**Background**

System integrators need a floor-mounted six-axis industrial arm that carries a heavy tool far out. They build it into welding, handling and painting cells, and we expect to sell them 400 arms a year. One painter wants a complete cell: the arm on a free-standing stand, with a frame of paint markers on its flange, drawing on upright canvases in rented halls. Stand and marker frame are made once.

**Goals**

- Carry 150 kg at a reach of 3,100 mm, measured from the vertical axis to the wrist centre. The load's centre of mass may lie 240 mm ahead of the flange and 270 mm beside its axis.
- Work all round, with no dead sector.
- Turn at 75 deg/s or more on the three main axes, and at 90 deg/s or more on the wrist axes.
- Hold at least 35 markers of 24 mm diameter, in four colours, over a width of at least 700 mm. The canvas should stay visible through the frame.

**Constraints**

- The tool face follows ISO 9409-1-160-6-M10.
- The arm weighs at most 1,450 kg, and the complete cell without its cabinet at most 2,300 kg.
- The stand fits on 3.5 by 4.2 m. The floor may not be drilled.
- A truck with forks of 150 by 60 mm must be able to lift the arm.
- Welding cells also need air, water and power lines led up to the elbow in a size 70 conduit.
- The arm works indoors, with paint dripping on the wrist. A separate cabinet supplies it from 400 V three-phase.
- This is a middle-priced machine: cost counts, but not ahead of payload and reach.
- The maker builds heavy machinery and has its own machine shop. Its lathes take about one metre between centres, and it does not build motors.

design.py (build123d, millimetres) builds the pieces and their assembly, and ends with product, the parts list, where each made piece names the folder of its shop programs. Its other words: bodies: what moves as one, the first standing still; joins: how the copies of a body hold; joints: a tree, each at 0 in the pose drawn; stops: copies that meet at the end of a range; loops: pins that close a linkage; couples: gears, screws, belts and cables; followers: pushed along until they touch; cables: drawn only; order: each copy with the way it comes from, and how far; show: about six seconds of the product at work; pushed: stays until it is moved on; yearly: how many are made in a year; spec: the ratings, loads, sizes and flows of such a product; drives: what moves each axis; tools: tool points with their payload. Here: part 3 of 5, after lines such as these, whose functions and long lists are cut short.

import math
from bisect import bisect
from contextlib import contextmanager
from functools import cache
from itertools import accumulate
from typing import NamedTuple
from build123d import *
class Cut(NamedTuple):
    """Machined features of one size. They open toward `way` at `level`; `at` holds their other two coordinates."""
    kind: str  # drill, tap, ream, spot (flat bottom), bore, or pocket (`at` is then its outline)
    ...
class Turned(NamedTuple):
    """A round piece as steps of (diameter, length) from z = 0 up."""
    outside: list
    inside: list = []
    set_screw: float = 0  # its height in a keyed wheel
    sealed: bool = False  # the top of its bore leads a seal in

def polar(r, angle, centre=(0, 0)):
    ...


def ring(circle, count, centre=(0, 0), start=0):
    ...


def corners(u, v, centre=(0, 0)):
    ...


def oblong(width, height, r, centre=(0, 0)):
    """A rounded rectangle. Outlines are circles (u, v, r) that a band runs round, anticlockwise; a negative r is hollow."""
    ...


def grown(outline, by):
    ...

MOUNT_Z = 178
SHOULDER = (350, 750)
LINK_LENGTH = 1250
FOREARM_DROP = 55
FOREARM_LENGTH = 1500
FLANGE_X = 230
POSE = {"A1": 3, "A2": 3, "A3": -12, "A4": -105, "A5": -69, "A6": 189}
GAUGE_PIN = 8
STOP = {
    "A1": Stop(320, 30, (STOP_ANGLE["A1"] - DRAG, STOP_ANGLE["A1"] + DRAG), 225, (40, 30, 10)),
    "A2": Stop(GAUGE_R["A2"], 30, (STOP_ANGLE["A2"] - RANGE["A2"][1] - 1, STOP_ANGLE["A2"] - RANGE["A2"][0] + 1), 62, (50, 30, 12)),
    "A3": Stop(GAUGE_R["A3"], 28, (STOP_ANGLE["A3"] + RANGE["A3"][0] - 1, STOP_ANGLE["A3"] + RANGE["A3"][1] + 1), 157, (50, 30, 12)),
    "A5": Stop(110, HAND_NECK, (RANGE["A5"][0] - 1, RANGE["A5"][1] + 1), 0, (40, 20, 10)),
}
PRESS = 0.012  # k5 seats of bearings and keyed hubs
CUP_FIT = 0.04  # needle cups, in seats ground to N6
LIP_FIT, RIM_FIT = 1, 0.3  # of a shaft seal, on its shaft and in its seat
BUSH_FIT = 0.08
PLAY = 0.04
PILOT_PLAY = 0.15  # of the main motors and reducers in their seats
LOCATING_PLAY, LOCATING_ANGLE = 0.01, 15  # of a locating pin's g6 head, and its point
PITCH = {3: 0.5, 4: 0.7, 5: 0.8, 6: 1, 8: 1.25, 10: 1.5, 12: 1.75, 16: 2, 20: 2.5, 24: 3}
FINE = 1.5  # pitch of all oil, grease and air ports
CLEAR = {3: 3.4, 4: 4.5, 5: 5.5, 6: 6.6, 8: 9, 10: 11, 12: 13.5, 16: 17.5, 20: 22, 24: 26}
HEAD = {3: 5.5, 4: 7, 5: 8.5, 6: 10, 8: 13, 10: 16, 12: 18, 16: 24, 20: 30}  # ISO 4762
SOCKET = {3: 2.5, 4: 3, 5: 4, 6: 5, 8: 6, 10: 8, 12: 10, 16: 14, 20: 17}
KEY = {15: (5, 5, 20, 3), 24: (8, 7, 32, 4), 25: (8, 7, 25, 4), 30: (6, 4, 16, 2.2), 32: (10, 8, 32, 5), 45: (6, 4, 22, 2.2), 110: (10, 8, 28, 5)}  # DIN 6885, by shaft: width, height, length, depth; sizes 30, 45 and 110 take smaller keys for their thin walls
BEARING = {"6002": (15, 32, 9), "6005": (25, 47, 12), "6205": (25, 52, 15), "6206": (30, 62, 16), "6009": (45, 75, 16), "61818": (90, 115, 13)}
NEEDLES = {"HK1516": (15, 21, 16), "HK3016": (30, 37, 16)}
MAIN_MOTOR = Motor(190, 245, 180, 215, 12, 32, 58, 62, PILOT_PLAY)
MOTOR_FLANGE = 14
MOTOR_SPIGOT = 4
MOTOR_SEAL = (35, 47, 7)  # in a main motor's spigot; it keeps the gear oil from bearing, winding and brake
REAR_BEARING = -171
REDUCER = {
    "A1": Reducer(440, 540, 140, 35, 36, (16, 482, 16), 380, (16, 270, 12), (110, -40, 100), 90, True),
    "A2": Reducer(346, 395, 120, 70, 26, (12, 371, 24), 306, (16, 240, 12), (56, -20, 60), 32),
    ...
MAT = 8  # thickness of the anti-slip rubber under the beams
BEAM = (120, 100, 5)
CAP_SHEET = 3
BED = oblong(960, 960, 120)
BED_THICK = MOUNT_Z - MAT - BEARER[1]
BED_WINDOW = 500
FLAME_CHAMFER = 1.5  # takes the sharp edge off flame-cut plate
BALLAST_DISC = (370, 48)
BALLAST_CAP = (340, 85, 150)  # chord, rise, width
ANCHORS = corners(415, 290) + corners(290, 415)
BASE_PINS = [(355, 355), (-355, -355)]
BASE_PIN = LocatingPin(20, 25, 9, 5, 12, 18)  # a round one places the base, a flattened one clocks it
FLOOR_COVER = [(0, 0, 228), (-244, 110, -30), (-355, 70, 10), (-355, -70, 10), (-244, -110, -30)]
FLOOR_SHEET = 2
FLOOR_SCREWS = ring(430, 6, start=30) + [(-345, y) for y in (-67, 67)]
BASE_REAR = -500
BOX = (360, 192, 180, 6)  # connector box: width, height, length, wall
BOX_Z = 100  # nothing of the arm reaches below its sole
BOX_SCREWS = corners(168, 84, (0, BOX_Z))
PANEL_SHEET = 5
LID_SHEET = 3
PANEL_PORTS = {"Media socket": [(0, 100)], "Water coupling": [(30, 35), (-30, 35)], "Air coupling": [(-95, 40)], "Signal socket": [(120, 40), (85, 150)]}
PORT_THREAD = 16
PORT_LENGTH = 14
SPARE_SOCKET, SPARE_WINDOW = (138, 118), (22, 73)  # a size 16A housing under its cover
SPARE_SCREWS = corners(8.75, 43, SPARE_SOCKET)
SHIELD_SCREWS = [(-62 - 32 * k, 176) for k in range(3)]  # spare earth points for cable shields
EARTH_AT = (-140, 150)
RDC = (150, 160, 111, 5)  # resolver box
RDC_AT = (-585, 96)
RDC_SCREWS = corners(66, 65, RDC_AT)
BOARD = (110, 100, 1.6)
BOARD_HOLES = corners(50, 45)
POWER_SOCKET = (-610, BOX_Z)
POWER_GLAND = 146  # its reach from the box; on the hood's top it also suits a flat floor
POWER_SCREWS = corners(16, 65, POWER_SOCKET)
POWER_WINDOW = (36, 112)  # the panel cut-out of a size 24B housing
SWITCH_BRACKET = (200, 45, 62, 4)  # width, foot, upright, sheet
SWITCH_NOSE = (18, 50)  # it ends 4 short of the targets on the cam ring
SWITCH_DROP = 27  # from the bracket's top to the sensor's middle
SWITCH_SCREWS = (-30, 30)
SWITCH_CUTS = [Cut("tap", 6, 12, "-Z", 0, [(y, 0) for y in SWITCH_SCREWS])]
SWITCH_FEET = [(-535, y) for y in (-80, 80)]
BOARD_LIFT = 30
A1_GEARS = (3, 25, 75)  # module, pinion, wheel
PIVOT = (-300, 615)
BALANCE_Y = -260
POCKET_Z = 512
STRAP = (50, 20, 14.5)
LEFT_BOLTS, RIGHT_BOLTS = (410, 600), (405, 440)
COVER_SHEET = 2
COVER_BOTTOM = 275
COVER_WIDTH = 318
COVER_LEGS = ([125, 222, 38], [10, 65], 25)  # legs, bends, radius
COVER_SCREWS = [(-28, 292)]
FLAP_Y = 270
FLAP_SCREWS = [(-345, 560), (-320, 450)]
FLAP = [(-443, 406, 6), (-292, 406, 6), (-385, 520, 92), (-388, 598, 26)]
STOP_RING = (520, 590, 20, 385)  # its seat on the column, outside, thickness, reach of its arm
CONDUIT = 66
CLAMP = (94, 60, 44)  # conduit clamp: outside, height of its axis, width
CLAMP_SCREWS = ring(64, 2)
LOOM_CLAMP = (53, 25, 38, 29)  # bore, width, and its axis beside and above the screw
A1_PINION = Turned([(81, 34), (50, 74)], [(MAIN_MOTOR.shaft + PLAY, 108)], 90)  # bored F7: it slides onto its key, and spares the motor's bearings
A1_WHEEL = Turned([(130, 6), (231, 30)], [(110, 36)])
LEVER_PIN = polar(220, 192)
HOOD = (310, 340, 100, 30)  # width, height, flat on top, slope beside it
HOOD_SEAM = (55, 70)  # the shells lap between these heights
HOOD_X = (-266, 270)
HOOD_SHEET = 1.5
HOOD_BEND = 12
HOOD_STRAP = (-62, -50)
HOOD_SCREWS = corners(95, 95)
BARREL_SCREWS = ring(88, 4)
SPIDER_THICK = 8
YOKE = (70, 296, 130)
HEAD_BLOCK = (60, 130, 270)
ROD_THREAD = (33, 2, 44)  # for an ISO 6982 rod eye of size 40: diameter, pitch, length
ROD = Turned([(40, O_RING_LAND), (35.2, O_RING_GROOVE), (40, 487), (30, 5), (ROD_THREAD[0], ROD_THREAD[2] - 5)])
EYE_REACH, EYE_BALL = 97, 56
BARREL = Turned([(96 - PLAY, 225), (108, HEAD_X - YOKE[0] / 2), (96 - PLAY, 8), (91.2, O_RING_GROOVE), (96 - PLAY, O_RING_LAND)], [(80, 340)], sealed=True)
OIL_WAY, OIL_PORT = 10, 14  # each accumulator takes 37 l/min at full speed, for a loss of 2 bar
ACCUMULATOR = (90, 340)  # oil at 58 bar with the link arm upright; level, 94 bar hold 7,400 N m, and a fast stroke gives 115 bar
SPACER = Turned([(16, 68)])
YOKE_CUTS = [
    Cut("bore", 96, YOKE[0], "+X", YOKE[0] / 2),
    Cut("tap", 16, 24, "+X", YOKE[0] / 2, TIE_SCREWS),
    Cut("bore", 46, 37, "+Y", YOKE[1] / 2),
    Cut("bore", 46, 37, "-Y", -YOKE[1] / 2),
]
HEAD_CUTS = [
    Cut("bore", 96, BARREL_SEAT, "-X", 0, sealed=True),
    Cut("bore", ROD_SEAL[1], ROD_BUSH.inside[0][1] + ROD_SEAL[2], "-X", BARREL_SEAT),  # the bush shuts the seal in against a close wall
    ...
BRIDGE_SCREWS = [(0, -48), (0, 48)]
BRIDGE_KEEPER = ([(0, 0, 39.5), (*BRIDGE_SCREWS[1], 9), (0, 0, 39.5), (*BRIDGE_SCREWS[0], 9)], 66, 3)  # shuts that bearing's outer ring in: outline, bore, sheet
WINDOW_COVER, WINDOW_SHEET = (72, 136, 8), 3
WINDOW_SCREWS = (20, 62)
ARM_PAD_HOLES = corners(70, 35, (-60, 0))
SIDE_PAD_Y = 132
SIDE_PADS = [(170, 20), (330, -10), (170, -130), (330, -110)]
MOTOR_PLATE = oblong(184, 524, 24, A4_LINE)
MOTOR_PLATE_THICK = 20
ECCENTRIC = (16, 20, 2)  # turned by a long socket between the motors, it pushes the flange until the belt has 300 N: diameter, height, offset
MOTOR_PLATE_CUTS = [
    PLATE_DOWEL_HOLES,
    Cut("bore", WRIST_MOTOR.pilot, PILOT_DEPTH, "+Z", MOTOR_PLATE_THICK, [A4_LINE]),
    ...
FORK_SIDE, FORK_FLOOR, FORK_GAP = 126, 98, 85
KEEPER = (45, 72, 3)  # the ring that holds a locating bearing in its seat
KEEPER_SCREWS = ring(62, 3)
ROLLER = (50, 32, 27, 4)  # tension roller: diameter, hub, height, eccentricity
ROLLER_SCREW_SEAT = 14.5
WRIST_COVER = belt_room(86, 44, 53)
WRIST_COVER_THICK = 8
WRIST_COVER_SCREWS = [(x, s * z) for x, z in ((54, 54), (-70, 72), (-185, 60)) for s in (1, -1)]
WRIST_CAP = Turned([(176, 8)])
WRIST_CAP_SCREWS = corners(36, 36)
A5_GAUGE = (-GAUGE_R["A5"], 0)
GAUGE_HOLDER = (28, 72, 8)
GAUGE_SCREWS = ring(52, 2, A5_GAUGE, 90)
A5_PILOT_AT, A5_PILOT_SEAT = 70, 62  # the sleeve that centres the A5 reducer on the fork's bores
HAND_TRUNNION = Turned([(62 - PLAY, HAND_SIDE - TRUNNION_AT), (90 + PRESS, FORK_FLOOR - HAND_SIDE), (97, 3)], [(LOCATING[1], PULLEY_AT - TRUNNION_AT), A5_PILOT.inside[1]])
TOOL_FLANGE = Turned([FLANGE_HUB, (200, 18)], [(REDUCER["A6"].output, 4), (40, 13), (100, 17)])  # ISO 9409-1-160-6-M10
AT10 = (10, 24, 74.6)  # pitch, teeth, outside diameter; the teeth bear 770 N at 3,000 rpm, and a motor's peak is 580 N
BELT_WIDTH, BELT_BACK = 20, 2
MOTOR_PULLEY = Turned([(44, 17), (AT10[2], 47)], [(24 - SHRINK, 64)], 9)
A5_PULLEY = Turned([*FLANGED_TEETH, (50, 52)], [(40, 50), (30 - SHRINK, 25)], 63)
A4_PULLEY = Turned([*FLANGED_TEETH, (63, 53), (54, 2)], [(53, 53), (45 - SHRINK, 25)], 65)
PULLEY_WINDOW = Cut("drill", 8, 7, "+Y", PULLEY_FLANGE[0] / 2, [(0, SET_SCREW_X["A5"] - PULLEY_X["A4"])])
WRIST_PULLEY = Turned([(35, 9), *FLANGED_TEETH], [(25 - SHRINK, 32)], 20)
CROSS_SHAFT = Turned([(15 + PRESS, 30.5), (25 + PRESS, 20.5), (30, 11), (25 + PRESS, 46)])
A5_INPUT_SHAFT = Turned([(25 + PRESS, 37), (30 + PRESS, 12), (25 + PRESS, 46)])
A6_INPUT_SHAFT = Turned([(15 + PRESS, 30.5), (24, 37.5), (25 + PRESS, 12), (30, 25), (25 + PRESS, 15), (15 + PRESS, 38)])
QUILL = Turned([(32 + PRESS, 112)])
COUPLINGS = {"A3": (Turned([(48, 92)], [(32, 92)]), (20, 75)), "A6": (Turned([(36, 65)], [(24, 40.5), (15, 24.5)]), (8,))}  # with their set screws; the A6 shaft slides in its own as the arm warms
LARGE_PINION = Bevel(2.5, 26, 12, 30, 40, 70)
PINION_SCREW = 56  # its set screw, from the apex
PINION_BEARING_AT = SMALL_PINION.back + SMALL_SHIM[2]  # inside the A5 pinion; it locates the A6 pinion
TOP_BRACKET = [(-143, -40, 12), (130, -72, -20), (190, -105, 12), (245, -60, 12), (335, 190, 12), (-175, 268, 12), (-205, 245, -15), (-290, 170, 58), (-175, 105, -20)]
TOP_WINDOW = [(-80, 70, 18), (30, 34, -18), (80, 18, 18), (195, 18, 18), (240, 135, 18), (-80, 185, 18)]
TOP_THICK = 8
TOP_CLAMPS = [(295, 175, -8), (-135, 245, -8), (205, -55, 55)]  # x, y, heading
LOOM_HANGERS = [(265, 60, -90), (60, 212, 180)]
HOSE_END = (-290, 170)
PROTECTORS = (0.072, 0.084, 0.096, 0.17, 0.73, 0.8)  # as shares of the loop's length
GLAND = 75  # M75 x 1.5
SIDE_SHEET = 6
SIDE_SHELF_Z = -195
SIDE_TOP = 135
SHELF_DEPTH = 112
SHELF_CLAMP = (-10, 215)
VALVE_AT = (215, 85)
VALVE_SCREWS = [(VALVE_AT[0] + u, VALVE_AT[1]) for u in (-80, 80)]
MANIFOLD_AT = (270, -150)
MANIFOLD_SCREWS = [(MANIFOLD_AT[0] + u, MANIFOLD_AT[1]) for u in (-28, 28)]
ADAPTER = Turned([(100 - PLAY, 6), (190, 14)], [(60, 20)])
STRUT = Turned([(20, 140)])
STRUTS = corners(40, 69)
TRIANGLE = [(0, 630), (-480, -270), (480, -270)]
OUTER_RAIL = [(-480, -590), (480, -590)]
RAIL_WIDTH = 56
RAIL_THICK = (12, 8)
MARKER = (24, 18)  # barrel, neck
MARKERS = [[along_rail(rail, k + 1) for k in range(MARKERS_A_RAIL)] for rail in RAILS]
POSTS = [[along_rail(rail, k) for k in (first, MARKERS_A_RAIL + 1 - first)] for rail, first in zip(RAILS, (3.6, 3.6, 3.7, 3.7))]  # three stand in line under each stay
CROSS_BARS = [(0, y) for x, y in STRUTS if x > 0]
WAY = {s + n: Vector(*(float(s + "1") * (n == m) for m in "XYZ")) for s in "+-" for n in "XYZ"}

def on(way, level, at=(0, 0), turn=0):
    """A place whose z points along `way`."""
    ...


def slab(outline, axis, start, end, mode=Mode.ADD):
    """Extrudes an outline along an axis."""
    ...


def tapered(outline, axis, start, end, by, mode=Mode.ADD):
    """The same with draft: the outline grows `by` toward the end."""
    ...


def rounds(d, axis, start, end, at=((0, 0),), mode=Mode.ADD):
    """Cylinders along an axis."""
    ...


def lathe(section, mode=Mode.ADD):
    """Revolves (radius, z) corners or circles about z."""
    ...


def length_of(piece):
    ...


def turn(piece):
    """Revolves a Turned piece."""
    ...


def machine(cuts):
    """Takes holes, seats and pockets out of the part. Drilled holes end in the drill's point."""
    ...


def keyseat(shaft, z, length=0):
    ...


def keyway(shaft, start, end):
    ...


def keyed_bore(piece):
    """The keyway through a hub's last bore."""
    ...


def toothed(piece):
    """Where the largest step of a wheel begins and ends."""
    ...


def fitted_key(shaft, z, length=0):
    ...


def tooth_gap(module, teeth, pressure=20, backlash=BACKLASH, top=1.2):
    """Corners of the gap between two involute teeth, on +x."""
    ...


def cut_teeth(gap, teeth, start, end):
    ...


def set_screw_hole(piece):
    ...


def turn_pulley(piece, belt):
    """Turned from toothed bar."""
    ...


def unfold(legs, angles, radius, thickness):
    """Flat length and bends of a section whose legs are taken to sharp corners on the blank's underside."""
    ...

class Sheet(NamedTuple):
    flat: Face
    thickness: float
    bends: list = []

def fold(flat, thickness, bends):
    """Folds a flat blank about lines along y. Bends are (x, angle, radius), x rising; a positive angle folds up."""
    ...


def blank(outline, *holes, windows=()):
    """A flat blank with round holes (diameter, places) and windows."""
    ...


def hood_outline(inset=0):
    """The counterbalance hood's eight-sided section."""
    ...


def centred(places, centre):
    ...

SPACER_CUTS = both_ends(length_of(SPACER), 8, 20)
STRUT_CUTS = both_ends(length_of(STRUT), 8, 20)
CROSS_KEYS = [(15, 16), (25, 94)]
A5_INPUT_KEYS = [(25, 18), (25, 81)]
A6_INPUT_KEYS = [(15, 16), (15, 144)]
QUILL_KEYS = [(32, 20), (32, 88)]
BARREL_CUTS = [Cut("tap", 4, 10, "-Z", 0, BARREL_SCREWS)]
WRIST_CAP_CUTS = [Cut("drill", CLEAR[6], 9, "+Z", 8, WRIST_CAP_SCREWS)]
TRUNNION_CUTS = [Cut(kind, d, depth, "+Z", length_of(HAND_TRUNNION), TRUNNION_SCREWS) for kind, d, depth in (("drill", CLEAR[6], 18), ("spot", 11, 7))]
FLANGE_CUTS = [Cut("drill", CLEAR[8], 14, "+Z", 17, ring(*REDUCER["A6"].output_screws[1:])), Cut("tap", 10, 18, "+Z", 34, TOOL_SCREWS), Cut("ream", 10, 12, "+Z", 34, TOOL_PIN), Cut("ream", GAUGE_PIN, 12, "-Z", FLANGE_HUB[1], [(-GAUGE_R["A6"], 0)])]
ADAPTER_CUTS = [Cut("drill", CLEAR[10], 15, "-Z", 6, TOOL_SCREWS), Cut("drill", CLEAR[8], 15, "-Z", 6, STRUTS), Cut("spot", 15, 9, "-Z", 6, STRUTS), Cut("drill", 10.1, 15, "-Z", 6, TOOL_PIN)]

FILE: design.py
@cache
def make_cylinder_barrel():
    with BuildPart() as barrel:
        turn(BARREL)
        machine(BARREL_CUTS)
    return barrel.part


@cache
def make_spacer():
    with BuildPart() as spacer:
        turn(SPACER)
        machine(SPACER_CUTS)
    return spacer.part


@cache
def make_strut():
    with BuildPart() as strut:
        turn(STRUT)
        machine(STRUT_CUTS)
    return strut.part


@cache
def make_wrist_cap():
    with BuildPart() as cap:
        turn(WRIST_CAP)
        machine(WRIST_CAP_CUTS)
    return cap.part


@cache
def make_swivel_trunnion():
    with BuildPart() as trunnion:
        turn(HAND_TRUNNION)
        machine(TRUNNION_CUTS)
    return trunnion.part


@cache
def make_tool_flange():
    with BuildPart() as flange:
        turn(TOOL_FLANGE)
        machine(FLANGE_CUTS)
    return flange.part


@cache
def make_tool_adapter():
    with BuildPart() as adapter:
        turn(ADAPTER)
        machine(ADAPTER_CUTS)
    return adapter.part


@cache
def make_cross_shaft():
    with BuildPart() as shaft:
        turn(CROSS_SHAFT)
        machine([keyseat(*key) for key in CROSS_KEYS])
    return shaft.part


@cache
def make_a5_input_shaft():
    with BuildPart() as shaft:
        turn(A5_INPUT_SHAFT)
        machine([keyseat(*key) for key in A5_INPUT_KEYS])
    return shaft.part


@cache
def make_a6_input_shaft():
    with BuildPart() as shaft:
        turn(A6_INPUT_SHAFT)
        machine([keyseat(*key) for key in A6_INPUT_KEYS])
    return shaft.part


@cache
def make_a3_input_shaft():
    with BuildPart() as shaft:
        turn(QUILL)
        machine([keyseat(*key) for key in QUILL_KEYS])
    return shaft.part


@cache
def make_a1_pinion():
    with BuildPart() as pinion:
        turn(A1_PINION)
        cut_teeth(tooth_gap(*A1_GEARS[:2]), A1_GEARS[1], *toothed(A1_PINION))
        keyed_bore(A1_PINION)
        machine([set_screw_hole(A1_PINION)])
    return pinion.part


@cache
def make_a1_centre_gear():
    with BuildPart() as gear:
        turn(A1_WHEEL)
        cut_teeth(tooth_gap(*A1_GEARS[::2]), A1_GEARS[2], *toothed(A1_WHEEL))
        keyed_bore(A1_WHEEL)
    return gear.part


@cache
def make_motor_pulley():
    with BuildPart() as pulley:
        turn_pulley(MOTOR_PULLEY, AT10)
    return pulley.part


@cache
def make_a4_pulley():
    with BuildPart() as pulley:
        turn_pulley(A4_PULLEY, AT10)
        machine([PULLEY_WINDOW])
    return pulley.part


@cache
def make_a5_pulley():
    with BuildPart() as pulley:
        turn_pulley(A5_PULLEY, AT10)
    return pulley.part


@cache
def make_wrist_pulley():
    with BuildPart() as pulley:
        turn_pulley(WRIST_PULLEY, AT10)
    return pulley.part


# ================================================================ Milled pieces

@cache
def make_cylinder_yoke():
    with BuildPart() as yoke:
        Box(*YOKE)
        machine(YOKE_CUTS)
    return yoke.part


@cache
def make_cylinder_head():
    with BuildPart() as head:
        Box(*HEAD_BLOCK, align=(Align.MIN, Align.CENTER, Align.CENTER))
        machine(HEAD_CUTS)
    return head.part


# ================================================================ Sheet and plate

BED_CUTS = [Cut("tap", 24, BED_THICK, "+Z", BED_THICK, ANCHORS), Cut("ream", BASE_PIN.shank, BASE_PIN.deep + 2, "+Z", BED_THICK, BASE_PINS)]
on_panel = lambda places: [(y, BOX_Z - z) for y, z in places]
BELT_COVER_CUTS = [Cut("drill", CLEAR[4], 9, "+Z", WRIST_COVER_THICK, WRIST_COVER_SCREWS), Cut("spot", 8, 4.5, "+Z", WRIST_COVER_THICK, WRIST_COVER_SCREWS)]
CAP_COVER_CUTS = BELT_COVER_CUTS + [Cut(kind, d, WRIST_COVER_THICK, "+Z", WRIST_COVER_THICK, at) for kind, d, at in (("tap", 6, WRIST_CAP_SCREWS), ("tap", 4, GAUGE_SCREWS), ("drill", GAUGE_PIN + 2, [A5_GAUGE]))]
TOP_CUTS = [Cut("tap", 8, TOP_THICK, "+Z", TOP_THICK, [p for x, y, heading in TOP_CLAMPS for p in ring(64, 2, (x, y), heading)] + [at[:2] for at in LOOM_HANGERS])]


def side_bracket():
    """It carries the valves, and a conduit clamp under its shelf. The blank's x points down, its y to the rear."""
    length, bends = unfold([SIDE_TOP - SIDE_SHELF_Z, SHELF_DEPTH], [90], 6, SIDE_SHEET)
    flat = lambda places: [(SIDE_TOP - z, -x) for x, z in places]
    outline = [(10, -305, 10), (115, -345, 10), (300, -345, 10), (318, -56, -8), (length - 10, -38, 10), (length - 10, 110, 10), (272, 110, 10), (252, -110, -10), (10, -130, 10)]
    clamp = [(length - SHELF_DEPTH + SHELF_CLAMP[1] - SIDE_PAD_Y, -SHELF_CLAMP[0] - u) for u, _ in CLAMP_SCREWS]
    taps = [Cut("tap", 6, SIDE_SHEET, "+Z", SIDE_SHEET, flat(VALVE_SCREWS + MANIFOLD_SCREWS))]
    return Sheet(blank(outline, (CLEAR[8], flat(SIDE_PADS) + clamp)), SIDE_SHEET, bends), taps


def strip(width, legs, angles, radius, thickness, holes=lambda length: ()):
    length, bends = unfold(legs, angles, radius, thickness)
    return Sheet(blank(corners(length / 2, width / 2, (length / 2, width / 2)), *holes(length)), thickness, bends)


def hood_shell(lap, edge, holes=lambda length: ()):
    """Half of the hood, `lap` larger all round, with sides that end `edge` beyond the middle."""
    width, height, top, slope = HOOD
    top += 2 * lap * math.tan(math.radians(slope / 2))
    roof = (width / 2 + lap - top / 2) / math.cos(math.radians(slope))
    side = height / 2 + lap - roof * math.sin(math.radians(slope)) + edge
    return strip(HOOD_X[1] - HOOD_X[0], [side, roof, top, roof, side], [90 - slope, slope, slope, 90 - slope], HOOD_BEND + lap, HOOD_SHEET, holes)


def ballast_cap():
    chord, rise, _ = BALLAST_CAP
    a, b, c, d = (-chord / 2, 0), (chord / 2, 0), (chord / 2, 8), (-chord / 2, 8)
    return Face(Wire([Edge.make_line(a, b), Edge.make_line(b, c), Edge.make_three_point_arc(c, (0, rise), d), Edge.make_line(d, a)]))


def stop_ring():
    """It turns in grease on the column's hub, with its arm along x."""
    seat, outside, _, reach = STOP_RING
    half = STOP["A1"].half
    arm = [(outside / 2 + 3, -half - 4, -4), (reach - 6, 6 - half, 6)]
    return blank([(0, 0, outside / 2), *arm, *((u, -v, r) for u, v, r in arm[::-1])], (seat + 0.6, [(0, 0)]))


def marker_frame(tongue):
    """The triangle of rails; the rear one has a tongue that lies on the cross bars."""
    (_, top), _, (half, low) = TRIANGLE
    lean, inset = math.atan2(half, top - low), RAIL_WIDTH / 2 + 8
    corner = half - inset / math.tan(math.pi / 4 - lean / 2)
    middle = [(-83, low + inset, 8), (0, 45, -75), (83, low + inset, 8)] if tongue else []
    window = [(0, top - inset / math.sin(lean), 8), (-corner, low + inset, 8), *middle, (corner, low + inset, 8)]
    return blank([(*p, RAIL_WIDTH / 2) for p in TRIANGLE], (MARKER[1] + 0.3, sum(MARKERS[:3], [])), (CLEAR[8], TRIANGLE + sum(POSTS[:3], []) + CROSS_BARS * tongue), (HEAD[8] + 3, STRUTS * tongue), windows=[window])


MARKER_RAIL = blank([(*p, RAIL_WIDTH / 2) for p in OUTER_RAIL], (MARKER[1] + 0.3, MARKERS[3]), (CLEAR[8], OUTER_RAIL + POSTS[3]))
SPIDER = [c for k, p in enumerate(HOOD_SCREWS) for c in ((*p, 16), (*polar(105, 90 * k), -45))]
SHEETS = {
    "Bed plate": Sheet(blank(BED, (BED_WINDOW, [(0, 0)])), BED_THICK),
    "Slope cap": Sheet(blank(oblong(118, 170, 8)), CAP_SHEET),
    "Mitre cap": Sheet(blank(oblong(160, 98, 8)), CAP_SHEET),
    "Ballast cap": Sheet(ballast_cap(), BALLAST_CAP[2]),
    "Connector panel": Sheet(blank(oblong(*BOX[:2], 5), (CLEAR[8], on_panel(BOX_SCREWS + [EARTH_AT])), (PORT_THREAD + 0.5, on_panel(sum(PANEL_PORTS.values(), []))), windows=[oblong(*SPARE_WINDOW, 3, *on_panel([SPARE_SOCKET]))]), PANEL_SHEET),
    "Resolver box lid": Sheet(blank(oblong(*RDC[:2], 6), (CLEAR[5], centred(RDC_SCREWS, RDC_AT))), LID_SHEET),
    "Switch bracket": strip(SWITCH_BRACKET[0], SWITCH_BRACKET[1:3], [90], 5, SWITCH_BRACKET[3], lambda length: [(CLEAR[6], [(x - BASE_REAR + SWITCH_BRACKET[1], y + SWITCH_BRACKET[0] / 2) for x, y in SWITCH_FEET] + [(length - SWITCH_DROP, SWITCH_BRACKET[0] / 2 + y) for y in SWITCH_SCREWS]), (SWITCH_NOSE[0] + 2, [(length - SWITCH_DROP, SWITCH_BRACKET[0] / 2)])]),
    "Cable cover": strip(COVER_WIDTH, *COVER_LEGS, COVER_SHEET, lambda length: [(CLEAR[6], [(z - COVER_BOTTOM, FLAP_Y - y) for y, z in COVER_SCREWS])]),
    "Cover flap": Sheet(blank(FLAP, (CLEAR[6], FLAP_SCREWS)), COVER_SHEET),

    "Long strap": Sheet(blank([(0, z, STRAP[0] / 2) for z in LEFT_BOLTS], (STRAP[2], [(0, z) for z in LEFT_BOLTS])), STRAP[1]),
    "Short strap": Sheet(blank([(0, z, STRAP[0] / 2) for z in (RIGHT_BOLTS[0], POCKET_Z + 15)], (STRAP[2], [(0, z) for z in RIGHT_BOLTS])), STRAP[1]),
    "Lower hood shell": hood_shell(0, HOOD_SEAM[1], lambda length: [(58, [(x, -HOOD_X[0]) for x in (HOOD_SEAM[1], length - HOOD_SEAM[1])])]),
    "Upper hood shell": hood_shell(HOOD_SHEET, -HOOD_SEAM[0]),
    "Hood end": Sheet(blank(grown(hood_outline(), HOOD_SHEET), (CLEAR[8], HOOD_SCREWS)), CAP_SHEET),
    "Cylinder cap": Sheet(blank(SPIDER, (CLEAR[8], HOOD_SCREWS)), SPIDER_THICK),
    "Stop ring": Sheet(stop_ring(), STOP_RING[2]),
    "Motor plate": Sheet(blank(MOTOR_PLATE), MOTOR_PLATE_THICK),
    "A5 belt cover": Sheet(blank(WRIST_COVER), WRIST_COVER_THICK),
    "A6 belt cover": Sheet(blank(WRIST_COVER), WRIST_COVER_THICK),
    "Gauge holder": Sheet(blank(oblong(*GAUGE_HOLDER[:2], 5, A5_GAUGE)), GAUGE_HOLDER[2]),
    "Bearing keeper": Sheet(Face(Wire.make_circle(KEEPER[1] / 2), blank(corners(50, 50), (KEEPER[0], [(0, 0)]), (CLEAR[4], KEEPER_SCREWS)).inner_wires()), KEEPER[2]),
    "Top bracket": Sheet(blank(TOP_BRACKET, (CLEAR[10], ARM_PAD_HOLES), (GLAND + 0.5, [HOSE_END]), windows=[TOP_WINDOW]), TOP_THICK),
    "Bridge keeper": Sheet(blank(BRIDGE_KEEPER[0], (BRIDGE_KEEPER[1], [(0, 0)]), (CLEAR[6], BRIDGE_SCREWS)), BRIDGE_KEEPER[2]),
    "Window cover": Sheet(blank(oblong(*WINDOW_COVER), (CLEAR[4], corners(*WINDOW_SCREWS))), WINDOW_SHEET),
    "Floor cover": Sheet(blank(FLOOR_COVER, (CLEAR[4], FLOOR_SCREWS)), FLOOR_SHEET),
    "Valve bracket": side_bracket()[0],
    "Rear marker frame": Sheet(marker_frame(True), RAIL_THICK[0]),
    "Front marker frame": Sheet(marker_frame(False), RAIL_THICK[1]),
    "Rear marker rail": Sheet(MARKER_RAIL, RAIL_THICK[0]),
    "Front marker rail": Sheet(MARKER_RAIL, RAIL_THICK[1]),
}
SHEET_CUTS = {
    "Bed plate": BED_CUTS,
    "Connector panel": [Cut("tap", d, PANEL_SHEET, "+Z", PANEL_SHEET, on_panel(at)) for d, at in ((3, SPARE_SCREWS), (6, SHIELD_SCREWS))],
    "Cylinder cap": [Cut("drill", CLEAR[4], SPIDER_THICK, "+Z", SPIDER_THICK, BARREL_SCREWS), Cut("tap", 12, SPIDER_THICK, "+Z", SPIDER_THICK, fine=FINE)],
    "Motor plate": MOTOR_PLATE_CUTS,
    "A5 belt cover": CAP_COVER_CUTS,
    "A6 belt cover": BELT_COVER_CUTS,
    "Gauge holder": [Cut("drill", CLEAR[4], GAUGE_HOLDER[2], "+Z", GAUGE_HOLDER[2], GAUGE_SCREWS), Cut("tap", 12, GAUGE_HOLDER[2], "+Z", GAUGE_HOLDER[2], [A5_GAUGE], FINE)],
    "Top bracket": TOP_CUTS,
    "Valve bracket": side_bracket()[1],
}


@cache
def make_bed_plate():
    with BuildPart() as plate:
        fold(*SHEETS["Bed plate"])
        chamfer(plate.faces().sort_by(Axis.Z)[-1].outer_wire().edges(), FLAME_CHAMFER)
        machine(SHEET_CUTS["Bed plate"])
    return plate.part


@cache
def make_slope_cap():
    with BuildPart() as cap:
        fold(*SHEETS["Slope cap"])
    return cap.part


@cache
def make_mitre_cap():
    with BuildPart() as cap:
        fold(*SHEETS["Mitre cap"])
    return cap.part


@cache
def make_ballast_cap():
    with BuildPart() as cap:
        fold(*SHEETS["Ballast cap"])
        chamfer(cap.edges().filter_by(Axis.Z, reverse=True), FLAME_CHAMFER)
    return cap.part


@cache
def make_connector_panel():
    with BuildPart() as panel:
        fold(*SHEETS["Connector panel"])
        machine(SHEET_CUTS["Connector panel"])
    return panel.part


@cache
def make_resolver_box_lid():
    with BuildPart() as lid:
        fold(*SHEETS["Resolver box lid"])
    return lid.part


@cache
def make_switch_bracket():
    with BuildPart() as bracket:
        fold(*SHEETS["Switch bracket"])
    return bracket.part


@cache
def make_cable_cover():
    with BuildPart() as cover:
        fold(*SHEETS["Cable cover"])
    return cover.part


@cache
def make_cover_flap():
    with BuildPart() as flap:
        fold(*SHEETS["Cover flap"])
    return flap.part


@cache
def make_long_strap():
    with BuildPart() as strap:
        fold(*SHEETS["Long strap"])
    return strap.part


@cache
def make_short_strap():
    with BuildPart() as strap:
        fold(*SHEETS["Short strap"])
    return strap.part


@cache
def make_lower_hood_shell():
    with BuildPart() as shell:
        fold(*SHEETS["Lower hood shell"])
    return shell.part


@cache
def make_upper_hood_shell():
    with BuildPart() as shell:
        fold(*SHEETS["Upper hood shell"])
    return shell.part


@cache
def make_hood_end():
    with BuildPart() as plate:
        fold(*SHEETS["Hood end"])
    return plate.part


@cache
def make_cylinder_cap():
    with BuildPart() as cap:
        fold(*SHEETS["Cylinder cap"])
        machine(SHEET_CUTS["Cylinder cap"])
    return cap.part


@cache
def make_stop_ring():
    with BuildPart() as hoop:
        fold(*SHEETS["Stop ring"])
    return hoop.part


@cache
def make_motor_plate():
    with BuildPart() as plate:
        fold(*SHEETS["Motor plate"])
        machine(SHEET_CUTS["Motor plate"])
    return plate.part


@cache
def make_a5_belt_cover():
    with BuildPart() as cover:
        fold(*SHEETS["A5 belt cover"])
        machine(SHEET_CUTS["A5 belt cover"])
    return cover.part


@cache
def make_a6_belt_cover():
    with BuildPart() as cover:
        fold(*SHEETS["A6 belt cover"])
        machine(SHEET_CUTS["A6 belt cover"])
    return cover.part


@cache
def make_gauge_holder():
    with BuildPart() as holder:
        fold(*SHEETS["Gauge holder"])
        machine(SHEET_CUTS["Gauge holder"])
    return holder.part


@cache
def make_bearing_keeper():
    with BuildPart() as keeper:
        fold(*SHEETS["Bearing keeper"])
    return keeper.part


@cache
def make_bridge_keeper():
    with BuildPart() as keeper:
        fold(*SHEETS["Bridge keeper"])
    return keeper.part


@cache
def make_window_cover():
    with BuildPart() as cover:
        fold(*SHEETS["Window cover"])
    return cover.part


@cache
def make_floor_cover():
    with BuildPart() as cover:
        fold(*SHEETS["Floor cover"])
    return cover.part


@cache
def make_top_bracket():
    with BuildPart() as bracket:
        fold(*SHEETS["Top bracket"])
        machine(SHEET_CUTS["Top bracket"])
    return bracket.part


@cache
def make_valve_bracket():
    with BuildPart() as bracket:
        fold(*SHEETS["Valve bracket"])
        machine(SHEET_CUTS["Valve bracket"])
    return bracket.part


@cache
def make_rear_marker_frame():
    with BuildPart() as frame:
        fold(*SHEETS["Rear marker frame"])
    return frame.part


@cache
def make_front_marker_frame():
    with BuildPart() as frame:
        fold(*SHEETS["Front marker frame"])
    return frame.part


@cache
def make_rear_marker_rail():
    with BuildPart() as rail:
        fold(*SHEETS["Rear marker rail"])
    return rail.part


@cache
def make_front_marker_rail():
    with BuildPart() as rail:
        fold(*SHEETS["Front marker rail"])
    return rail.part


@cache
def make_resolver_board():
    with BuildPart() as board:
        with BuildSketch():
            Rectangle(*BOARD[:2])
            with Locations(*BOARD_HOLES):
                Circle(1.6, mode=Mode.SUBTRACT)
        extrude(amount=BOARD[2])
    return board.part


# ================================================================ Bought parts

def hexagon(across):
    return ring(across / math.cos(math.pi / 6), 6)


@cache
def make_cap_screw(size, length):
    """ISO 4762."""
    r, head = size / 2, HEAD[size] / 2
    with BuildPart() as screw:
        lathe([(0, -length), (r - 0.6, -length), (r, 0.6 - length), (r, 0), (head, 0), (head, 0.9 * size), (0.88 * head, size), (0, size)])
        slab(hexagon(SOCKET[size]), "Z", 0.45 * size, size, Mode.SUBTRACT)
    return screw.part


@cache
def make_button_screw(size, length):
    """ISO 7380."""
    r, head, high = size / 2, {4: 7.6, 6: 10.5, 8: 14}[size] / 2, 0.55 * size
    with BuildPart() as screw:
        lathe([(0, -length), (r - 0.6, -length), (r, 0.6 - length), (r, 0), (head, 0), (head, 0.15 * high), (0.9 * head, 0.4 * high), (0.7 * head, 0.75 * high), (0.42 * head, high), (0, high)])
        slab(hexagon(0.6 * size), "Z", 0.3 * high, high, Mode.SUBTRACT)
    return screw.part


@cache
def make_set_screw(size, length):
    """ISO 4026."""
    with BuildPart() as screw:
        lathe([(0, -length), (size / 2 - 0.6, -length), (size / 2, 0.6 - length), (size / 2, 0), (0, 0)])
        slab(hexagon(size / 2), "Z", -3, 0, Mode.SUBTRACT)
    return screw.part


@cache
def make_anchor_bolt():
    """ISO 4017 M24 x 60."""
    with BuildPart() as bolt:
        rounds(24, "Z", -60, 0)
        slab(hexagon(36), "Z", 0, 15)
    return bolt.part


@cache
def make_nut(size, across, high):
    with BuildPart() as nut:
        slab(hexagon(across), "Z", 0, high)
        rounds(size, "Z", 0, high, mode=Mode.SUBTRACT)
    return nut.part


@cache
def make_ring(bore, outside, width):
    """A washer, seal, needle bearing or other plain ring."""
    with BuildPart() as piece:
        lathe(corners((outside - bore) / 4, width / 2, ((outside + bore) / 4, width / 2)))
    return piece.part


@cache
def make_pin(d, length):
    with BuildPart() as pin:
        turn(Turned([(d, length)]))
    return pin.part


@cache
def make_locating_pin(size, flattened):
    """DIN 6321 B or C. Its head stands on z = 0, and the lands of form C face along y."""
    r = (size.d - LOCATING_PLAY) / 2
    with BuildPart() as pin:
        lathe([(0, 0), (r, 0), (r, size.high - size.point), (r - size.point * math.tan(math.radians(LOCATING_ANGLE)), size.high), (0, size.high)])
        if flattened:
            tip = math.sqrt(r ** 2 - (size.land / 2) ** 2) + size.land / 2 / math.tan(math.radians(30))
            waist = tip * math.tan(math.radians(30))
            slab([(waist, 0), (0, tip), (-waist, 0), (0, -tip)], "Z", 0, size.high, Mode.INTERSECT)
        add(up(-size.deep) * make_pin(size.shank + PRESS, size.deep))
    return pin.part


@cache
def make_o_ring(bore, cord):
    with BuildPart() as seal:
        Torus((bore + cord) / 2, cord / 2)
    return seal.part


@cache
def make_key(shaft, length):
    with BuildPart() as key:
        fitted_key(shaft, 0, length)
    return key.part


@cache
def make_bearing_ring(size, outer):
    bore, outside, width = BEARING[size]
    land, track = (bore / 2 + (outside - bore) / 2 * f + 0.02 * outer for f in (0.35, 0.7))
    a, b, edge = width / 4 - 0.02 * outer, width * 3 / 4 + 0.02 * outer, (outside + PRESS if outer else bore) / 2
    with BuildPart() as piece:
        lathe([(edge, 0), (land, 0), (land, a), (track, a), (track, b), (land, b), (land, width), (edge, width)])
    return piece.part


def motor_inside(m):
    """Bore, outside, start and length of what a servomotor's case holds."""
    return {
        "bearing": (m.shaft + 3 + PLAY, 2 * m.shaft + 8, -22, 17),
        "stator": (0.45 * m.square + 1, 0.76 * m.square, -150, 120),
        "brake": (m.shaft + 4, 0.6 * m.square, -207, 34),
        "resolver": (17, 52, -234, 22),
        **({"seal": (*MOTOR_SEAL[:2], MOTOR_SPIGOT - MOTOR_SEAL[2], MOTOR_SEAL[2])} if m == MAIN_MOTOR else {}),
    }


def motor_plugs(m):
    """Diameter and mouth of the power and the resolver plug."""
    return [(30, Vector(m.square / 2 + 18, m.plugs, 92 - m.length)), (24, Vector(m.square / 2 + 12, m.plugs, 52 - m.length))]


@cache
def make_motor_case(m):
    half, corner, relief = m.square / 2 - 3, m.circle / 2 / math.sqrt(2), HEAD[m.screw] / 2 + 4
    side = [(half - 6, corner - relief - 12, 6), (corner, corner, -relief), (corner - relief - 12, half - 6, 6)]
    waist = [(*polar(math.hypot(u, v), math.degrees(math.atan2(v, u)) + a), r) for a in range(0, 360, 90) for u, v, r in side]
    with BuildPart() as case:
        slab(oblong(m.square, m.square, 20), "Z", -MOTOR_FLANGE, 0)
        rounds(m.pilot - m.play, "Z", 0, MOTOR_SPIGOT)
        for start, end, by in ((-60, -MOTOR_FLANGE, 0), (-140, -60, -2), (-176, -140, 0), (-179, -176, -2), (28 - m.length, -179, 0)):
            slab(grown(waist, by), "Z", start, end)
        tapered(oblong(0.72 * m.square, 0.72 * m.square, 34), "Z", 28 - m.length, -m.length, -7)
        for d, mouth in motor_plugs(m):
            slab(oblong(d + 4, d + 4, 4, (0, mouth.Z)), "X", half - 4, mouth.X + d / 2 + 2)
            rounds(d, "Y", 0, mouth.Y, [(mouth.X, mouth.Z)])
        rounds(CLEAR[m.screw], "Z", -MOTOR_FLANGE, 0, ring(m.circle, 4, start=45), Mode.SUBTRACT)
        rounds(m.shaft + 3 + PLAY, "Z", -215, MOTOR_SPIGOT, mode=Mode.SUBTRACT)
        inside = motor_inside(m)
        for _, outside, start, length in (*inside.values(), (*inside["bearing"][:2], REAR_BEARING, 17)):
            rounds(outside, "Z", start, start + length, mode=Mode.SUBTRACT)
    return case.part


@cache
def make_motor_rotor(m):
    with BuildPart() as rotor:
        for d, start, end in ((16, -232, -208), (m.shaft + 3, -208, MOTOR_SPIGOT), (0.45 * m.square, -149.8, -30.2), (m.shaft + PRESS, MOTOR_SPIGOT, m.reach)):
            rounds(d, "Z", start, end)
        fitted_key(m.shaft, m.reach - 20)
    return rotor.part


def reducer_inside(r):
    """Size of the main bearings, where they begin, and the case's bore."""
    size = round(0.13 * r.length)
    return size, (8, r.length - 18 - size), r.output - 6 + 2 * size


OUTPUT_START = {"A1": 15, "A2": 0, "A3": 18, "A4": 22.5, "A5": 22.5, "A6": 0}
A4_INPUT_SEAL, A4_INPUT_SEALS_AT = (58, 72, 8), (2, 30)  # that reducer is bought as a closed unit


def output_holes(axis):
    r = REDUCER[axis]
    size, circle, count = r.output_screws
    places = ring(circle, count, start=OUTPUT_START[axis])
    return Cut("drill", CLEAR[size], r.length, "+Z", r.length, places) if axis == "A4" else Cut("tap", size, 1.75 * size, "+Z", r.length, places)


@cache
def make_reducer_case(axis):
    r = REDUCER[axis]
    size, (low, high), bore = reducer_inside(r)
    top = r.length - 8
    with BuildPart() as case:
        turn(Turned([(r.body - PILOT_PLAY, r.seat), (r.flange, r.thick), (r.body, top - r.seat - r.thick)], [(bore, low + size), (r.output - 6 + 2 * PLAY, high - low - size), (bore, top - high)]))
        rounds(CLEAR[r.case_screws[0]], "Z", r.seat, r.seat + r.thick, ring(*r.case_screws[1:]), Mode.SUBTRACT)
    return case.part


@cache
def make_reducer_carrier(axis):
    r = REDUCER[axis]
    size, (low, high), _ = reducer_inside(r)
    with BuildPart() as carrier:
        for d, start, end in ((r.output, 2, low - PLAY), (r.output - 6 - PLAY, 2, r.length), (r.output - PILOT_PLAY, high + size + PLAY, r.length)):
            rounds(d, "Z", start, end)
        rounds(r.sleeve[0] + PLAY + PRESS, "Z", 0, r.length if r.hollow else r.sleeve[2] + 2, mode=Mode.SUBTRACT)
        rounds(r.sleeve[0] + 13, "Z", 16 - PLAY, 28 + PLAY, mode=Mode.SUBTRACT)
        if axis == "A4":
            rounds(BEARING["6206"][1], "Z", r.length - BEARING["6206"][2], r.length, mode=Mode.SUBTRACT)
            for z in A4_INPUT_SEALS_AT:
                rounds(A4_INPUT_SEAL[1], "Z", z, z + A4_INPUT_SEAL[2], mode=Mode.SUBTRACT)
        if axis == "A5":
            rounds(A5_PILOT_SEAT, "Z", r.length - FORK_GAP + A5_PILOT_AT - 1, r.length, mode=Mode.SUBTRACT)
        machine([output_holes(axis)])
    return carrier.part


@cache
def make_reducer_input(axis):
    r = REDUCER[axis]
    d, start, end = r.sleeve
    floor = end - 4 * (axis == "A3")  # its bore is blind, so that no oil follows the key into the arm
    with BuildPart() as sleeve:
        rounds(d + PRESS, "Z", start, end)
        rounds(d + 12, "Z", 16, 28)
        if axis == "A1":
            rounds(d + BUSH_FIT, "Z", start, start + length_of(A1_WHEEL))
            fitted_key(d, start + 18)
        else:
            keyway(r.bore, start, floor)
        rounds(r.bore + PLAY, "Z", start, floor, mode=Mode.SUBTRACT)  # keyed shafts slide in
    return sleeve.part


def coupling_holes(axis):
    piece, heights = COUPLINGS[axis]
    return [set_screw_hole(Turned(piece.outside, piece.inside[:1], z)) for z in heights]


@cache
def make_coupling(axis):
    outside, bores, *_ = COUPLINGS[axis][0]
    with BuildPart() as sleeve:
        turn(Turned(outside, [(d + PLAY, length) for d, length in bores]))
        for (d, length), end in zip(bores, accumulate(length for _, length in bores)):
            if d in KEY:
                keyway(d, end - length, end)
        machine(coupling_holes(axis))
    return sleeve.part


def bevel_holes(g):
    return [set_screw_hole(Turned([(g.hub, g.back)], [(g.bore, g.back)], PINION_SCREW))] if g == LARGE_PINION else []


@cache
def make_bevel_gear(g):
    """A straight mitre gear with its apex at the origin."""
    cone = g.module * g.teeth / math.sqrt(2)
    small = 1 - g.face / cone
    at = lambda height, f=1: (f * (cone + height) / math.sqrt(2), f * (cone - height) / math.sqrt(2))
    web, heel = at(-2.4 * g.module, small), at(-2.4 * g.module)
    gap = tooth_gap(g.module, g.teeth * math.sqrt(2), backlash=0.15, top=1.5)
    ends = [Wire.make_polygon([(at(u - cone, f)[0], f * v, at(u - cone, f)[1]) for u, v in gap]) for f in (small - 0.05, 1.05)]
    with BuildPart() as gear:
        lathe([(g.bore / 2, web[1]), web, at(g.module, small), at(g.module), heel, (g.hub / 2, heel[1]), (g.hub / 2, g.back), (g.bore / 2, g.back)])
        with PolarLocations(0, g.teeth):
            add(Solid.make_loft(ends, True), mode=Mode.SUBTRACT)
        keyway(g.bore, 0, g.back)
        if g == LARGE_PINION:
            rounds(BEARING["6002"][1], "Z", 0, PINION_BEARING_AT + BEARING["6002"][2], mode=Mode.SUBTRACT)
        machine(bevel_holes(g))
    return gear.part


@cache
def make_ballast_disc():
    d, high = BALLAST_DISC
    with BuildPart() as disc:
        turn(Turned([(d, high)], [(180, high)]))
        with Locations((0, 0, high / 2)), PolarLocations(d / 2 - 30, 30):
            Box(70, 20, high - 24, mode=Mode.SUBTRACT)
    return disc.part


@cache
def make_mat(length):
    with BuildPart() as mat:
        Box(length, BEAM[0], MAT, align=(Align.CENTER, Align.CENTER, Align.MIN))
    return mat.part


@cache
def make_round(*steps, bore=0):
    """A fitting, plug or vessel, as steps of (diameter, length); the first step lies below z = 0."""
    with BuildPart() as piece:
        for (d, length), end in zip(steps, accumulate(length for _, length in steps)):
            rounds(d, "Z", end - length - steps[0][1], end - steps[0][1])
        chamfer(piece.edges().sort_by(Axis.Z)[-1], min(1.5, steps[-1][1] / 3))
        if bore:
            rounds(bore, "Z", -500, 500, mode=Mode.SUBTRACT)
    return piece.part


@cache
def make_accumulator():
    r, length = ACCUMULATOR[0] / 2, ACCUMULATOR[1]
    with BuildPart() as vessel:
        lathe([(OIL_WAY / 2, -16, 0), (10, -16, 0), (10, 0, 0), (17, 0, 0), (17, 12, 0), (r - 26, 40, 26), (r - 30, length - 30, 30), (0, length, 0), (0, length - 6, 0), (r - 30, length - 30, -24), (r - 26, 40, -20), (OIL_WAY / 2, 20, 0)])
    return vessel.part


@cache
def make_rod_eye():
    d, _, length = ROD_THREAD
    with BuildPart() as eye:
        slab([(0, 0, 44.5), (-60, 0, 20)], "Y", -16, 16)
        rounds(47, "X", -EYE_REACH, -45)
        slab(oblong(44, 22, 5, (22 - EYE_REACH, -30)), "Y", -14, 14)  # two screws draw its slit neck tight on the thread
        rounds(16, "Y", -24, -14, [(x - EYE_REACH, -31) for x in (12, 32)])
        slab(corners(length / 2, 1, (length / 2 - EYE_REACH, 0)), "Z", -45, 0, Mode.SUBTRACT)
        rounds(d, "X", -EYE_REACH, length + 2 - EYE_REACH, mode=Mode.SUBTRACT)
        Sphere((EYE_BALL + PLAY) / 2, rotation=(90, 0, 0), mode=Mode.SUBTRACT)
    return eye.part


@cache
def make_rod_eye_ball():
    with BuildPart() as ball:
        Sphere(EYE_BALL / 2, rotation=(90, 0, 0))
        rounds(40, "Y", -30, 30, mode=Mode.SUBTRACT)
    return ball.part


@cache
def make_conduit_clamp(high):
    outside, _, width = CLAMP
    with BuildPart() as clamp:
        slab(oblong(86, 44, 8), "Z", 0, 8)
        slab([(-18, 8, 2), (18, 8, 2), (0, high, outside / 2)], "X", -width / 2, width / 2)
        slab(oblong(outside + 24, 22, 4, (0, high)), "X", -14, 14)
        rounds(CONDUIT + 1, "X", -width, width, [(0, high)], Mode.SUBTRACT)
        rounds(CLEAR[8], "Z", 0, 8, CLAMP_SCREWS, Mode.SUBTRACT)
    return clamp.part


@cache
def make_conduit_end():
    return make_round((GLAND, 20), (96, 30), (84, 24), (100, 36), (84, 20), (92, 22), bore=CONDUIT + 1)


@cache
def make_breather():
    return make_round((12, 7), (17, 5), (14, 12), bore=3)


@cache
def make_grommet():
    return make_round((30.4, BOX[3]), (36, 2), bore=24)


@cache
def make_loom_clamp():
    bore, width, offset, high = LOOM_CLAMP
    with BuildPart() as clamp:
        slab(corners(width / 2, offset / 2 + 6, (0, 6 - offset / 2)), "Z", 0, 3)
        rounds(bore + 4, "X", -width / 2, width / 2, [(-offset, high)])
        rounds(bore, "X", -width, width, [(-offset, high)], Mode.SUBTRACT)
        rounds(CLEAR[8], "Z", 0, 3, mode=Mode.SUBTRACT)
    return clamp.part


@cache
def make_marker():
    barrel, neck = MARKER
    return make_round((neck, 34), (barrel, length_of(SPACER)), (neck, 36), (12, 18))


@cache
def make_belt(*wheels):
    with BuildPart() as loop:
        slab(grown(wheels, BELT_BACK), "Z", 0, BELT_WIDTH)
        slab(wheels, "Z", 0, BELT_WIDTH, Mode.SUBTRACT)
    return loop.part


@cache
def make_roller_hub():
    _, hub, high, offset = ROLLER
    with BuildPart() as eccentric:
        turn(Turned([(hub, 10), (hub + 8, 11), (hub, high - 21)]))
        machine([Cut("spot", d, depth, "+Z", high, [(-offset, 0)]) for d, depth in ((CLEAR[8], high), (15, high - ROLLER_SCREW_SEAT))])
        slab(ring(7, 6, (2.5 * offset, 0)), "Z", high - 6, high, Mode.SUBTRACT)  # for the key that turns it
    return eccentric.part


@cache
def make_eccentric():
    d, high, offset = ECCENTRIC
    with BuildPart() as bush:
        rounds(d, "Z", 0, high - 6, [(offset, 0)])
        slab([(u + offset, v) for u, v in hexagon(13)], "Z", high - 6, high)
        rounds(CLEAR[6], "Z", 0, high, mode=Mode.SUBTRACT)
    return bush.part


@cache
def make_roller():
    d, hub, high, _ = ROLLER
    with BuildPart() as roller:
        rounds(d, "Z", 4, high)
        for bore, start, end in ((hub, 0, high), (hub + 8, 10, 21)):
            rounds(bore + PLAY, "Z", start - PLAY, end + PLAY, mode=Mode.SUBTRACT)
    return roller.part


@cache
def make_hood_strap():
    outline = [(u, v, r + HOOD_SHEET * (v > 0)) for u, v, r in hood_outline()]
    with BuildPart() as strap:
        slab(grown(outline, 0.7), "X", *HOOD_STRAP)
        slab(outline, "X", *HOOD_STRAP, Mode.SUBTRACT)
    return strap.part


@cache
def make_conduit_loop():
    with BuildPart() as protector:
        lathe([(CONDUIT / 2 - 2, 17, 0), (CONDUIT / 2 - 2, -17, 0), (42, -7, 10), (42, 7, 10)])
    with BuildPart() as conduit:
        with BuildSketch(Plane(LOOP @ 0, z_dir=LOOP % 0)):
            Circle(CONDUIT / 2)
            Circle(CONDUIT / 2 - 4, mode=Mode.SUBTRACT)
        sweep(path=LOOP)  # without its corrugation
        add([Plane(LOOP @ run, z_dir=LOOP % run) * protector.part for run in PROTECTORS])
    return conduit.part


@cache
def make_power_connector():
    """Bulkhead housing and hood, size 24B, with the gland on top."""
    with BuildPart() as plug:
        slab(oblong(58, 142, 5), "Z", 0, 5)
        slab(oblong(56, 118, 6), "Z", 5, 30)
        tapered(oblong(60, 120, 10), "Z", 30, 112, -5)
        rounds(40, "Z", 100, POWER_GLAND)
        for z in (POWER_GLAND - 30, POWER_GLAND - 14):
            slab(hexagon(44), "Z", z, z + 10)
        slab(oblong(*POWER_WINDOW, 4), "Z", 0, 26, Mode.SUBTRACT)
        rounds(CLEAR[4], "Z", 0, 5, centred(POWER_SCREWS, POWER_SOCKET), Mode.SUBTRACT)
    return plug.part


@cache
def make_spare_socket():
    with BuildPart() as socket:
        slab(oblong(29, 96, 4), "Z", 0, 4)
        slab(oblong(27, 78, 4), "Z", 4, 26)
        tapered(oblong(31, 78, 6), "Z", 26, 44, -2)
        slab(oblong(15, 60, 5), "Z", 42, 44, Mode.SUBTRACT)
        rounds(CLEAR[3], "Z", 0, 4, centred(SPARE_SCREWS, SPARE_SOCKET), Mode.SUBTRACT)
    return socket.part


@cache
def make_data_plug():
    with BuildPart() as plug:
        add(make_round((PORT_THREAD, PORT_LENGTH), (30, 14), (26, 36)))
        rounds(24, "Y", 0, 80, [(0, 34)])
    return plug.part


@cache
def make_range_switch():
    with BuildPart() as switch:
        slab(oblong(96, 48, 6), "Z", 0, 44)
        tapered(oblong(84, 40, 8), "Z", 44, 54, -4)
        rounds(SWITCH_NOSE[0], "Z", -SWITCH_NOSE[1], 0)
        machine(SWITCH_CUTS)
    return switch.part


@cache
def make_valve_terminal():
    with BuildPart() as valves:
        slab(oblong(180, 90, 4), "Z", 0, 12)
        for x in (-51, -17, 17, 51):
            slab(oblong(31, 96, 3, (x, 0)), "Z", 12, 58)
            slab(oblong(24, 30, 3, (x, 26)), "Z", 58, 72)
            rounds(14, "Y", -62, -45, [(x, 36)])
        rounds(CLEAR[6], "Z", 0, 12, centred(VALVE_SCREWS, VALVE_AT), Mode.SUBTRACT)
    return valves.part


@cache
def make_manifold():
    with BuildPart() as block:
        slab(oblong(76, 44, 4), "Z", 0, 12)
        slab(oblong(36, 44, 4), "Z", 12, 84)
        rounds(24, "Y", -40, 40, [(0, 32), (0, 66)])
        rounds(CLEAR[6], "Z", 0, 12, centred(MANIFOLD_SCREWS, MANIFOLD_AT), Mode.SUBTRACT)
    return block.part


@cache
def make_standoff():
    with BuildPart() as post:
        slab(hexagon(5.5), "Z", 0, BOARD_LIFT)
        rounds(3, "Z", -6, 0)
        rounds(3, "Z", BOARD_LIFT - 8, BOARD_LIFT, mode=Mode.SUBTRACT)
    return post.part


# ================================================================ Parts list

SILVER, BLACK, GREY = "#a4a6a8 paint", "#1b1b1d paint", "#33353a paint"
IRON, ALLOY, STEEL, CRMO, AL, AL_SHEET = "ductile iron", "aluminium A356", "mild steel S235", "alloy steel 42CrMo4", "aluminium 6061-T6", "aluminium 5052-H32"
MADE = [
    (STEEL, BLACK, "Long beam, Inner beam, Outrigger, Left foot beam, Right foot beam, Bearer, Bed plate, Slope cap, Mitre cap, Switch bracket, Cylinder cap, Floor cover"),
    (STEEL, GREY, "Ballast cap, Lower hood shell, Upper hood shell, Hood end"),
    (STEEL, "blackened steel", "Bearing keeper, Bridge keeper"),
    (STEEL, SILVER, "Fork pocket, Long strap, Short strap, Cable cover, Cover flap, Valve bracket, Gauge holder"),
    (IRON, BLACK, "Base"),
    (IRON, SILVER, "Column, Link arm, Wrist fork"),
    (ALLOY, SILVER, "Arm housing, Arm extension, Wrist root, Swivel housing"),
    (ALLOY, GREY, "Hood nose"),
    ("aluminium 6063-T6", BLACK, "Connector box, Resolver box"),
    ("aluminium 6063-T6", "aluminium", "Cam ring"),
    (AL_SHEET, BLACK, "Resolver box lid"),
    (AL_SHEET, SILVER, "Window cover"),
    (AL_SHEET, "aluminium", "Connector panel, Top bracket"),
    (AL, SILVER, "Motor plate, A5 belt cover, A6 belt cover"),
    (AL, BLACK, "Wrist cap, Root cap"),
    (AL, "aluminium", "Spacer, Strut, Rail stay, Cross bar, Tool adapter, Motor pulley, A4 pulley, A5 pulley, Wrist pulley"),
    ("aluminium 7075-T6", "aluminium", "Cylinder yoke, Cylinder head"),
    ("steel C45", "blackened steel", "Cylinder barrel, Piston, Cable tube"),
    ("structural steel S355", "blackened steel", "Stop ring"),
    ("hardened shaft steel", "steel", "Piston rod"),
    ("bearing steel 100Cr6", "steel", "A5 rear tube, A6 drive shaft"),
    (CRMO, "steel", "Outer trunnion pin, Inner trunnion pin, Rod eye pin, A1 pinion, A1 centre gear, A3 input shaft, A4 drive tube, A4 rear tube, A5 drive tube, Cross shaft, A5 input shaft, A6 input shaft, Swivel trunnion, A5 pilot sleeve"),
    (CRMO, "blackened steel", "Tool flange"),
    ("phosphor bronze", "bronze", "Rod bush, Trunnion bush"),
    ("acrylic", "clear", "Rear marker frame, Front marker frame, Rear marker rail, Front marker rail"),
]
PIECES = {name: {"folder": name.lower().replace(" ", "_"), "material": material, "finish": finish} for material, finish, names in MADE for name in names.split(", ")}
PIECES["Piston rod"]["threads"] = [{"male": True, "d": ROD_THREAD[0], "pitch": ROD_THREAD[1], "from": [0, 0, length_of(ROD) - ROD.outside[-1][1]], "to": [0, 0, length_of(ROD)]}]
SHAPES = {}  # of bought pieces: function and its sizes


def buy(name, what, shape, finish="steel", material=None, grams=None, **more):
    """Enters a bought piece in the parts list."""
    PIECES[name] = {key: value for key, value in dict(bought=what, finish=finish, material=material, grams=grams, **more).items() if value}
    SHAPES[name] = shape
    return name


def female(cuts):
    return [{"male": False, "d": c.d, "pitch": c.pitch, "from": list(mouth.position), "to": list((mouth * Pos(0, 0, -c.depth)).position)} for c in cuts if c.kind == "tap" for mouth in c.mouths]


def male(d, length, fine=0):
    return [{"male": True, "d": d, "pitch": fine or PITCH[d], "from": [0, 0, 0], "to": [0, 0, -length]}]


def fitting(name, what, steps, finish, grams, fine=0):
    # Fittings are drawn without their spanner flats
    return buy(name, what, (make_round, *steps), finish, None, grams, threads=male(*steps[0], fine))


# ================================================================ Where each link stands

BASE = Pos(0, 0, MOUNT_Z)
COLUMN = BASE * Rot(0, 0, POSE["A1"])
LINK = COLUMN * Pos(SHOULDER[0], 0, SHOULDER[1]) * Rot(0, POSE["A2"], 0)
ARM = LINK * Pos(0, 0, LINK_LENGTH) * Rot(0, POSE["A3"], 0)
WRIST = ARM * Pos(FOREARM_LENGTH, 0, -FOREARM_DROP)
FORK = WRIST * Rot(POSE["A4"], 0, 0)
HAND = FORK * Rot(0, POSE["A5"], 0)
FLANGE = HAND * Rot(POSE["A6"], 0, 0)
TOOL = FLANGE * on("+X", FLANGE_X)
STRETCH = (COLUMN.inverse() * LINK * Pos(LEVER_PIN[0], 0, LEVER_PIN[1])).position - Vector(PIVOT[0], 0, PIVOT[1])
CYLINDER = COLUMN * Pos(PIVOT[0], BALANCE_Y, PIVOT[1]) * Rot(0, -math.degrees(math.atan2(STRETCH.Z, STRETCH.X)), 0)
EYE = CYLINDER * Pos(STRETCH.length, 0, 0)
SHAFTS = FORK * Pos(-FOREARM_LENGTH, 0, 0)
FLIP = Rot(180, 0, 0)

PLACES, BODIES, JOINS, ORDER = {}, {"frame": []}, [], [[]]


def up(z):
    return Pos(0, 0, z)


def toward(frame, way="+Z"):
    """A direction of that frame, in the product's."""
    return [round(v, 6) for v in (frame * Pos(WAY.get(way) if isinstance(way, str) else way)).position - frame.position]


def enter(name, body, at):
    PLACES.setdefault(name, []).append(at)
    BODIES.setdefault(body, []).append(f"{name}-{len(PLACES[name])}")
    return BODIES[body][-1]


def step(copies, frame, way="+Z", travel=100):
    """The next step of assembly. `way` is where the copies come from, a list of moves, or how they are formed in place."""
    how = {"path": [toward(frame, move) for move in way]} if isinstance(way, list) else {"from": toward(frame, way), "travel": travel} if way in WAY else {"in_place": way}
    ORDER[-1].append({"put": copies, **(how if ORDER[-1] else {})})
    return copies


def join(a, others, how):
    JOINS.extend([a, b, how] for b in ([others] if isinstance(others, str) else others))


def put(name, body, at, way="+Z", travel=100, **joins):
    """Fits one copy, and joins it: press=shaft."""
    copy, = step([enter(name, body, at)], at, way, travel)
    for how, others in joins.items():
        join(copy, others, how)
    return copy


def put_all(name, body, face, places, way="+Z", travel=100):
    return step([enter(name, body, face * Pos(*p)) for p in places], face, way, travel)


@contextmanager
def bench(name, frame, way, travel):
    """What is built aside and then fitted as one."""
    ORDER.append([])
    yield
    steps = ORDER.pop()
    first = not ORDER[-1]
    step(["@" + name], frame, way, travel)
    ORDER[-1].insert(0 if first else -1, {"group": name, "steps": steps})


def screws(size, length, body, frame, way, level, places=((0, 0),), button=False, travel=None, path=None):
    """Cap screws are class 12.9. All go in with medium thread locker, except next to acrylic."""
    kind, standard, shape, finish = ("Button screw", "ISO7380", make_button_screw, "zinc steel") if button else ("Cap screw", "ISO4762", make_cap_screw, "blackened steel")
    name = buy(f"{kind} M{size}x{length}", f"{standard} M{size}x{length}", (shape, size, length), finish)
    return step([enter(name, body, frame * on(way, level, p)) for p in places], frame, path or way, travel or length + 5)


def key(body, at, shaft, z, length=0, slide=0):
    """Lays a key in its seat; where there is little room it first slides along the shaft."""
    (width, height), length = KEY[shaft][:2], length or KEY[shaft][2]
    name = buy(f"Key {length} for {shaft}", f"parallel key DIN 6885 A {width} x {height} x {length}", (make_key, shaft, length), material="steel C45")
    return put(name, body, at * up(z), [(height, 0, 0), (0, 0, slide)] if slide else "+X", 20)


def locating_pin(name, size, body, at, seat, beside=None):
    """Presses it into its seat. `beside` a round pin it is flattened, with its lands across the line to that one."""
    flattened = beside is not None
    if flattened:
        other = (at.inverse() * beside).position
        at *= Rot(0, 0, math.degrees(math.atan2(other.Y, other.X)))
    what = f"{'diamond locating pin DIN 6321 C' if flattened else 'locating pin DIN 6321 B'} {size.d} x {size.high}, hardened and ground"
    return put(buy(name, what, (make_locating_pin, size, flattened), material="tool steel O1"), body, at, press=seat)


def bearing(size, at, inner_body, outer_body, way="+Z", travel=100):
    what = "sealed ball bearing {}-2RS, {} x {} x {}, clearance C3".format(size, *BEARING[size])
    rings = [buy(f"Bearing {size} {side} ring", what, (make_bearing_ring, size, side == "outer"), material="bearing steel 100Cr6") for side in ("inner", "outer")]
    return step([enter(name, body, at) for name, body in zip(rings, (inner_body, outer_body))], at, way, travel)


def needles(size, body, at, way, seat, travel=100):
    bore, outside, width = NEEDLES[size]
    return put(buy(f"Needle bearing {size}", f"sealed drawn cup needle bearing {size}-2RS", (make_ring, bore + PRESS + PLAY, outside + CUP_FIT, width), material="bearing steel 100Cr6"), body, at, way, travel, press=seat)


def shaft_seal(size, body, at, way="+Z", travel=100, **joins):
    bore, outside, width = size
    name = buy(f"Shaft seal {bore}x{outside}", f"radial shaft seal DIN 3760 A {bore} x {outside} x {width}", (make_ring, bore - LIP_FIT, outside + RIM_FIT, width), "black rubber", "rubber NBR")
    return put(name, body, at, way, travel, **joins)


def shim(size, body, at, way):
    """It is picked at assembly, to set a mitre gear's mesh."""
    return put(buy(f"Shim {size[0]}", "shim ring {} x {} x {}".format(*size), (make_ring, *size), material="steel DC01"), body, at, way)
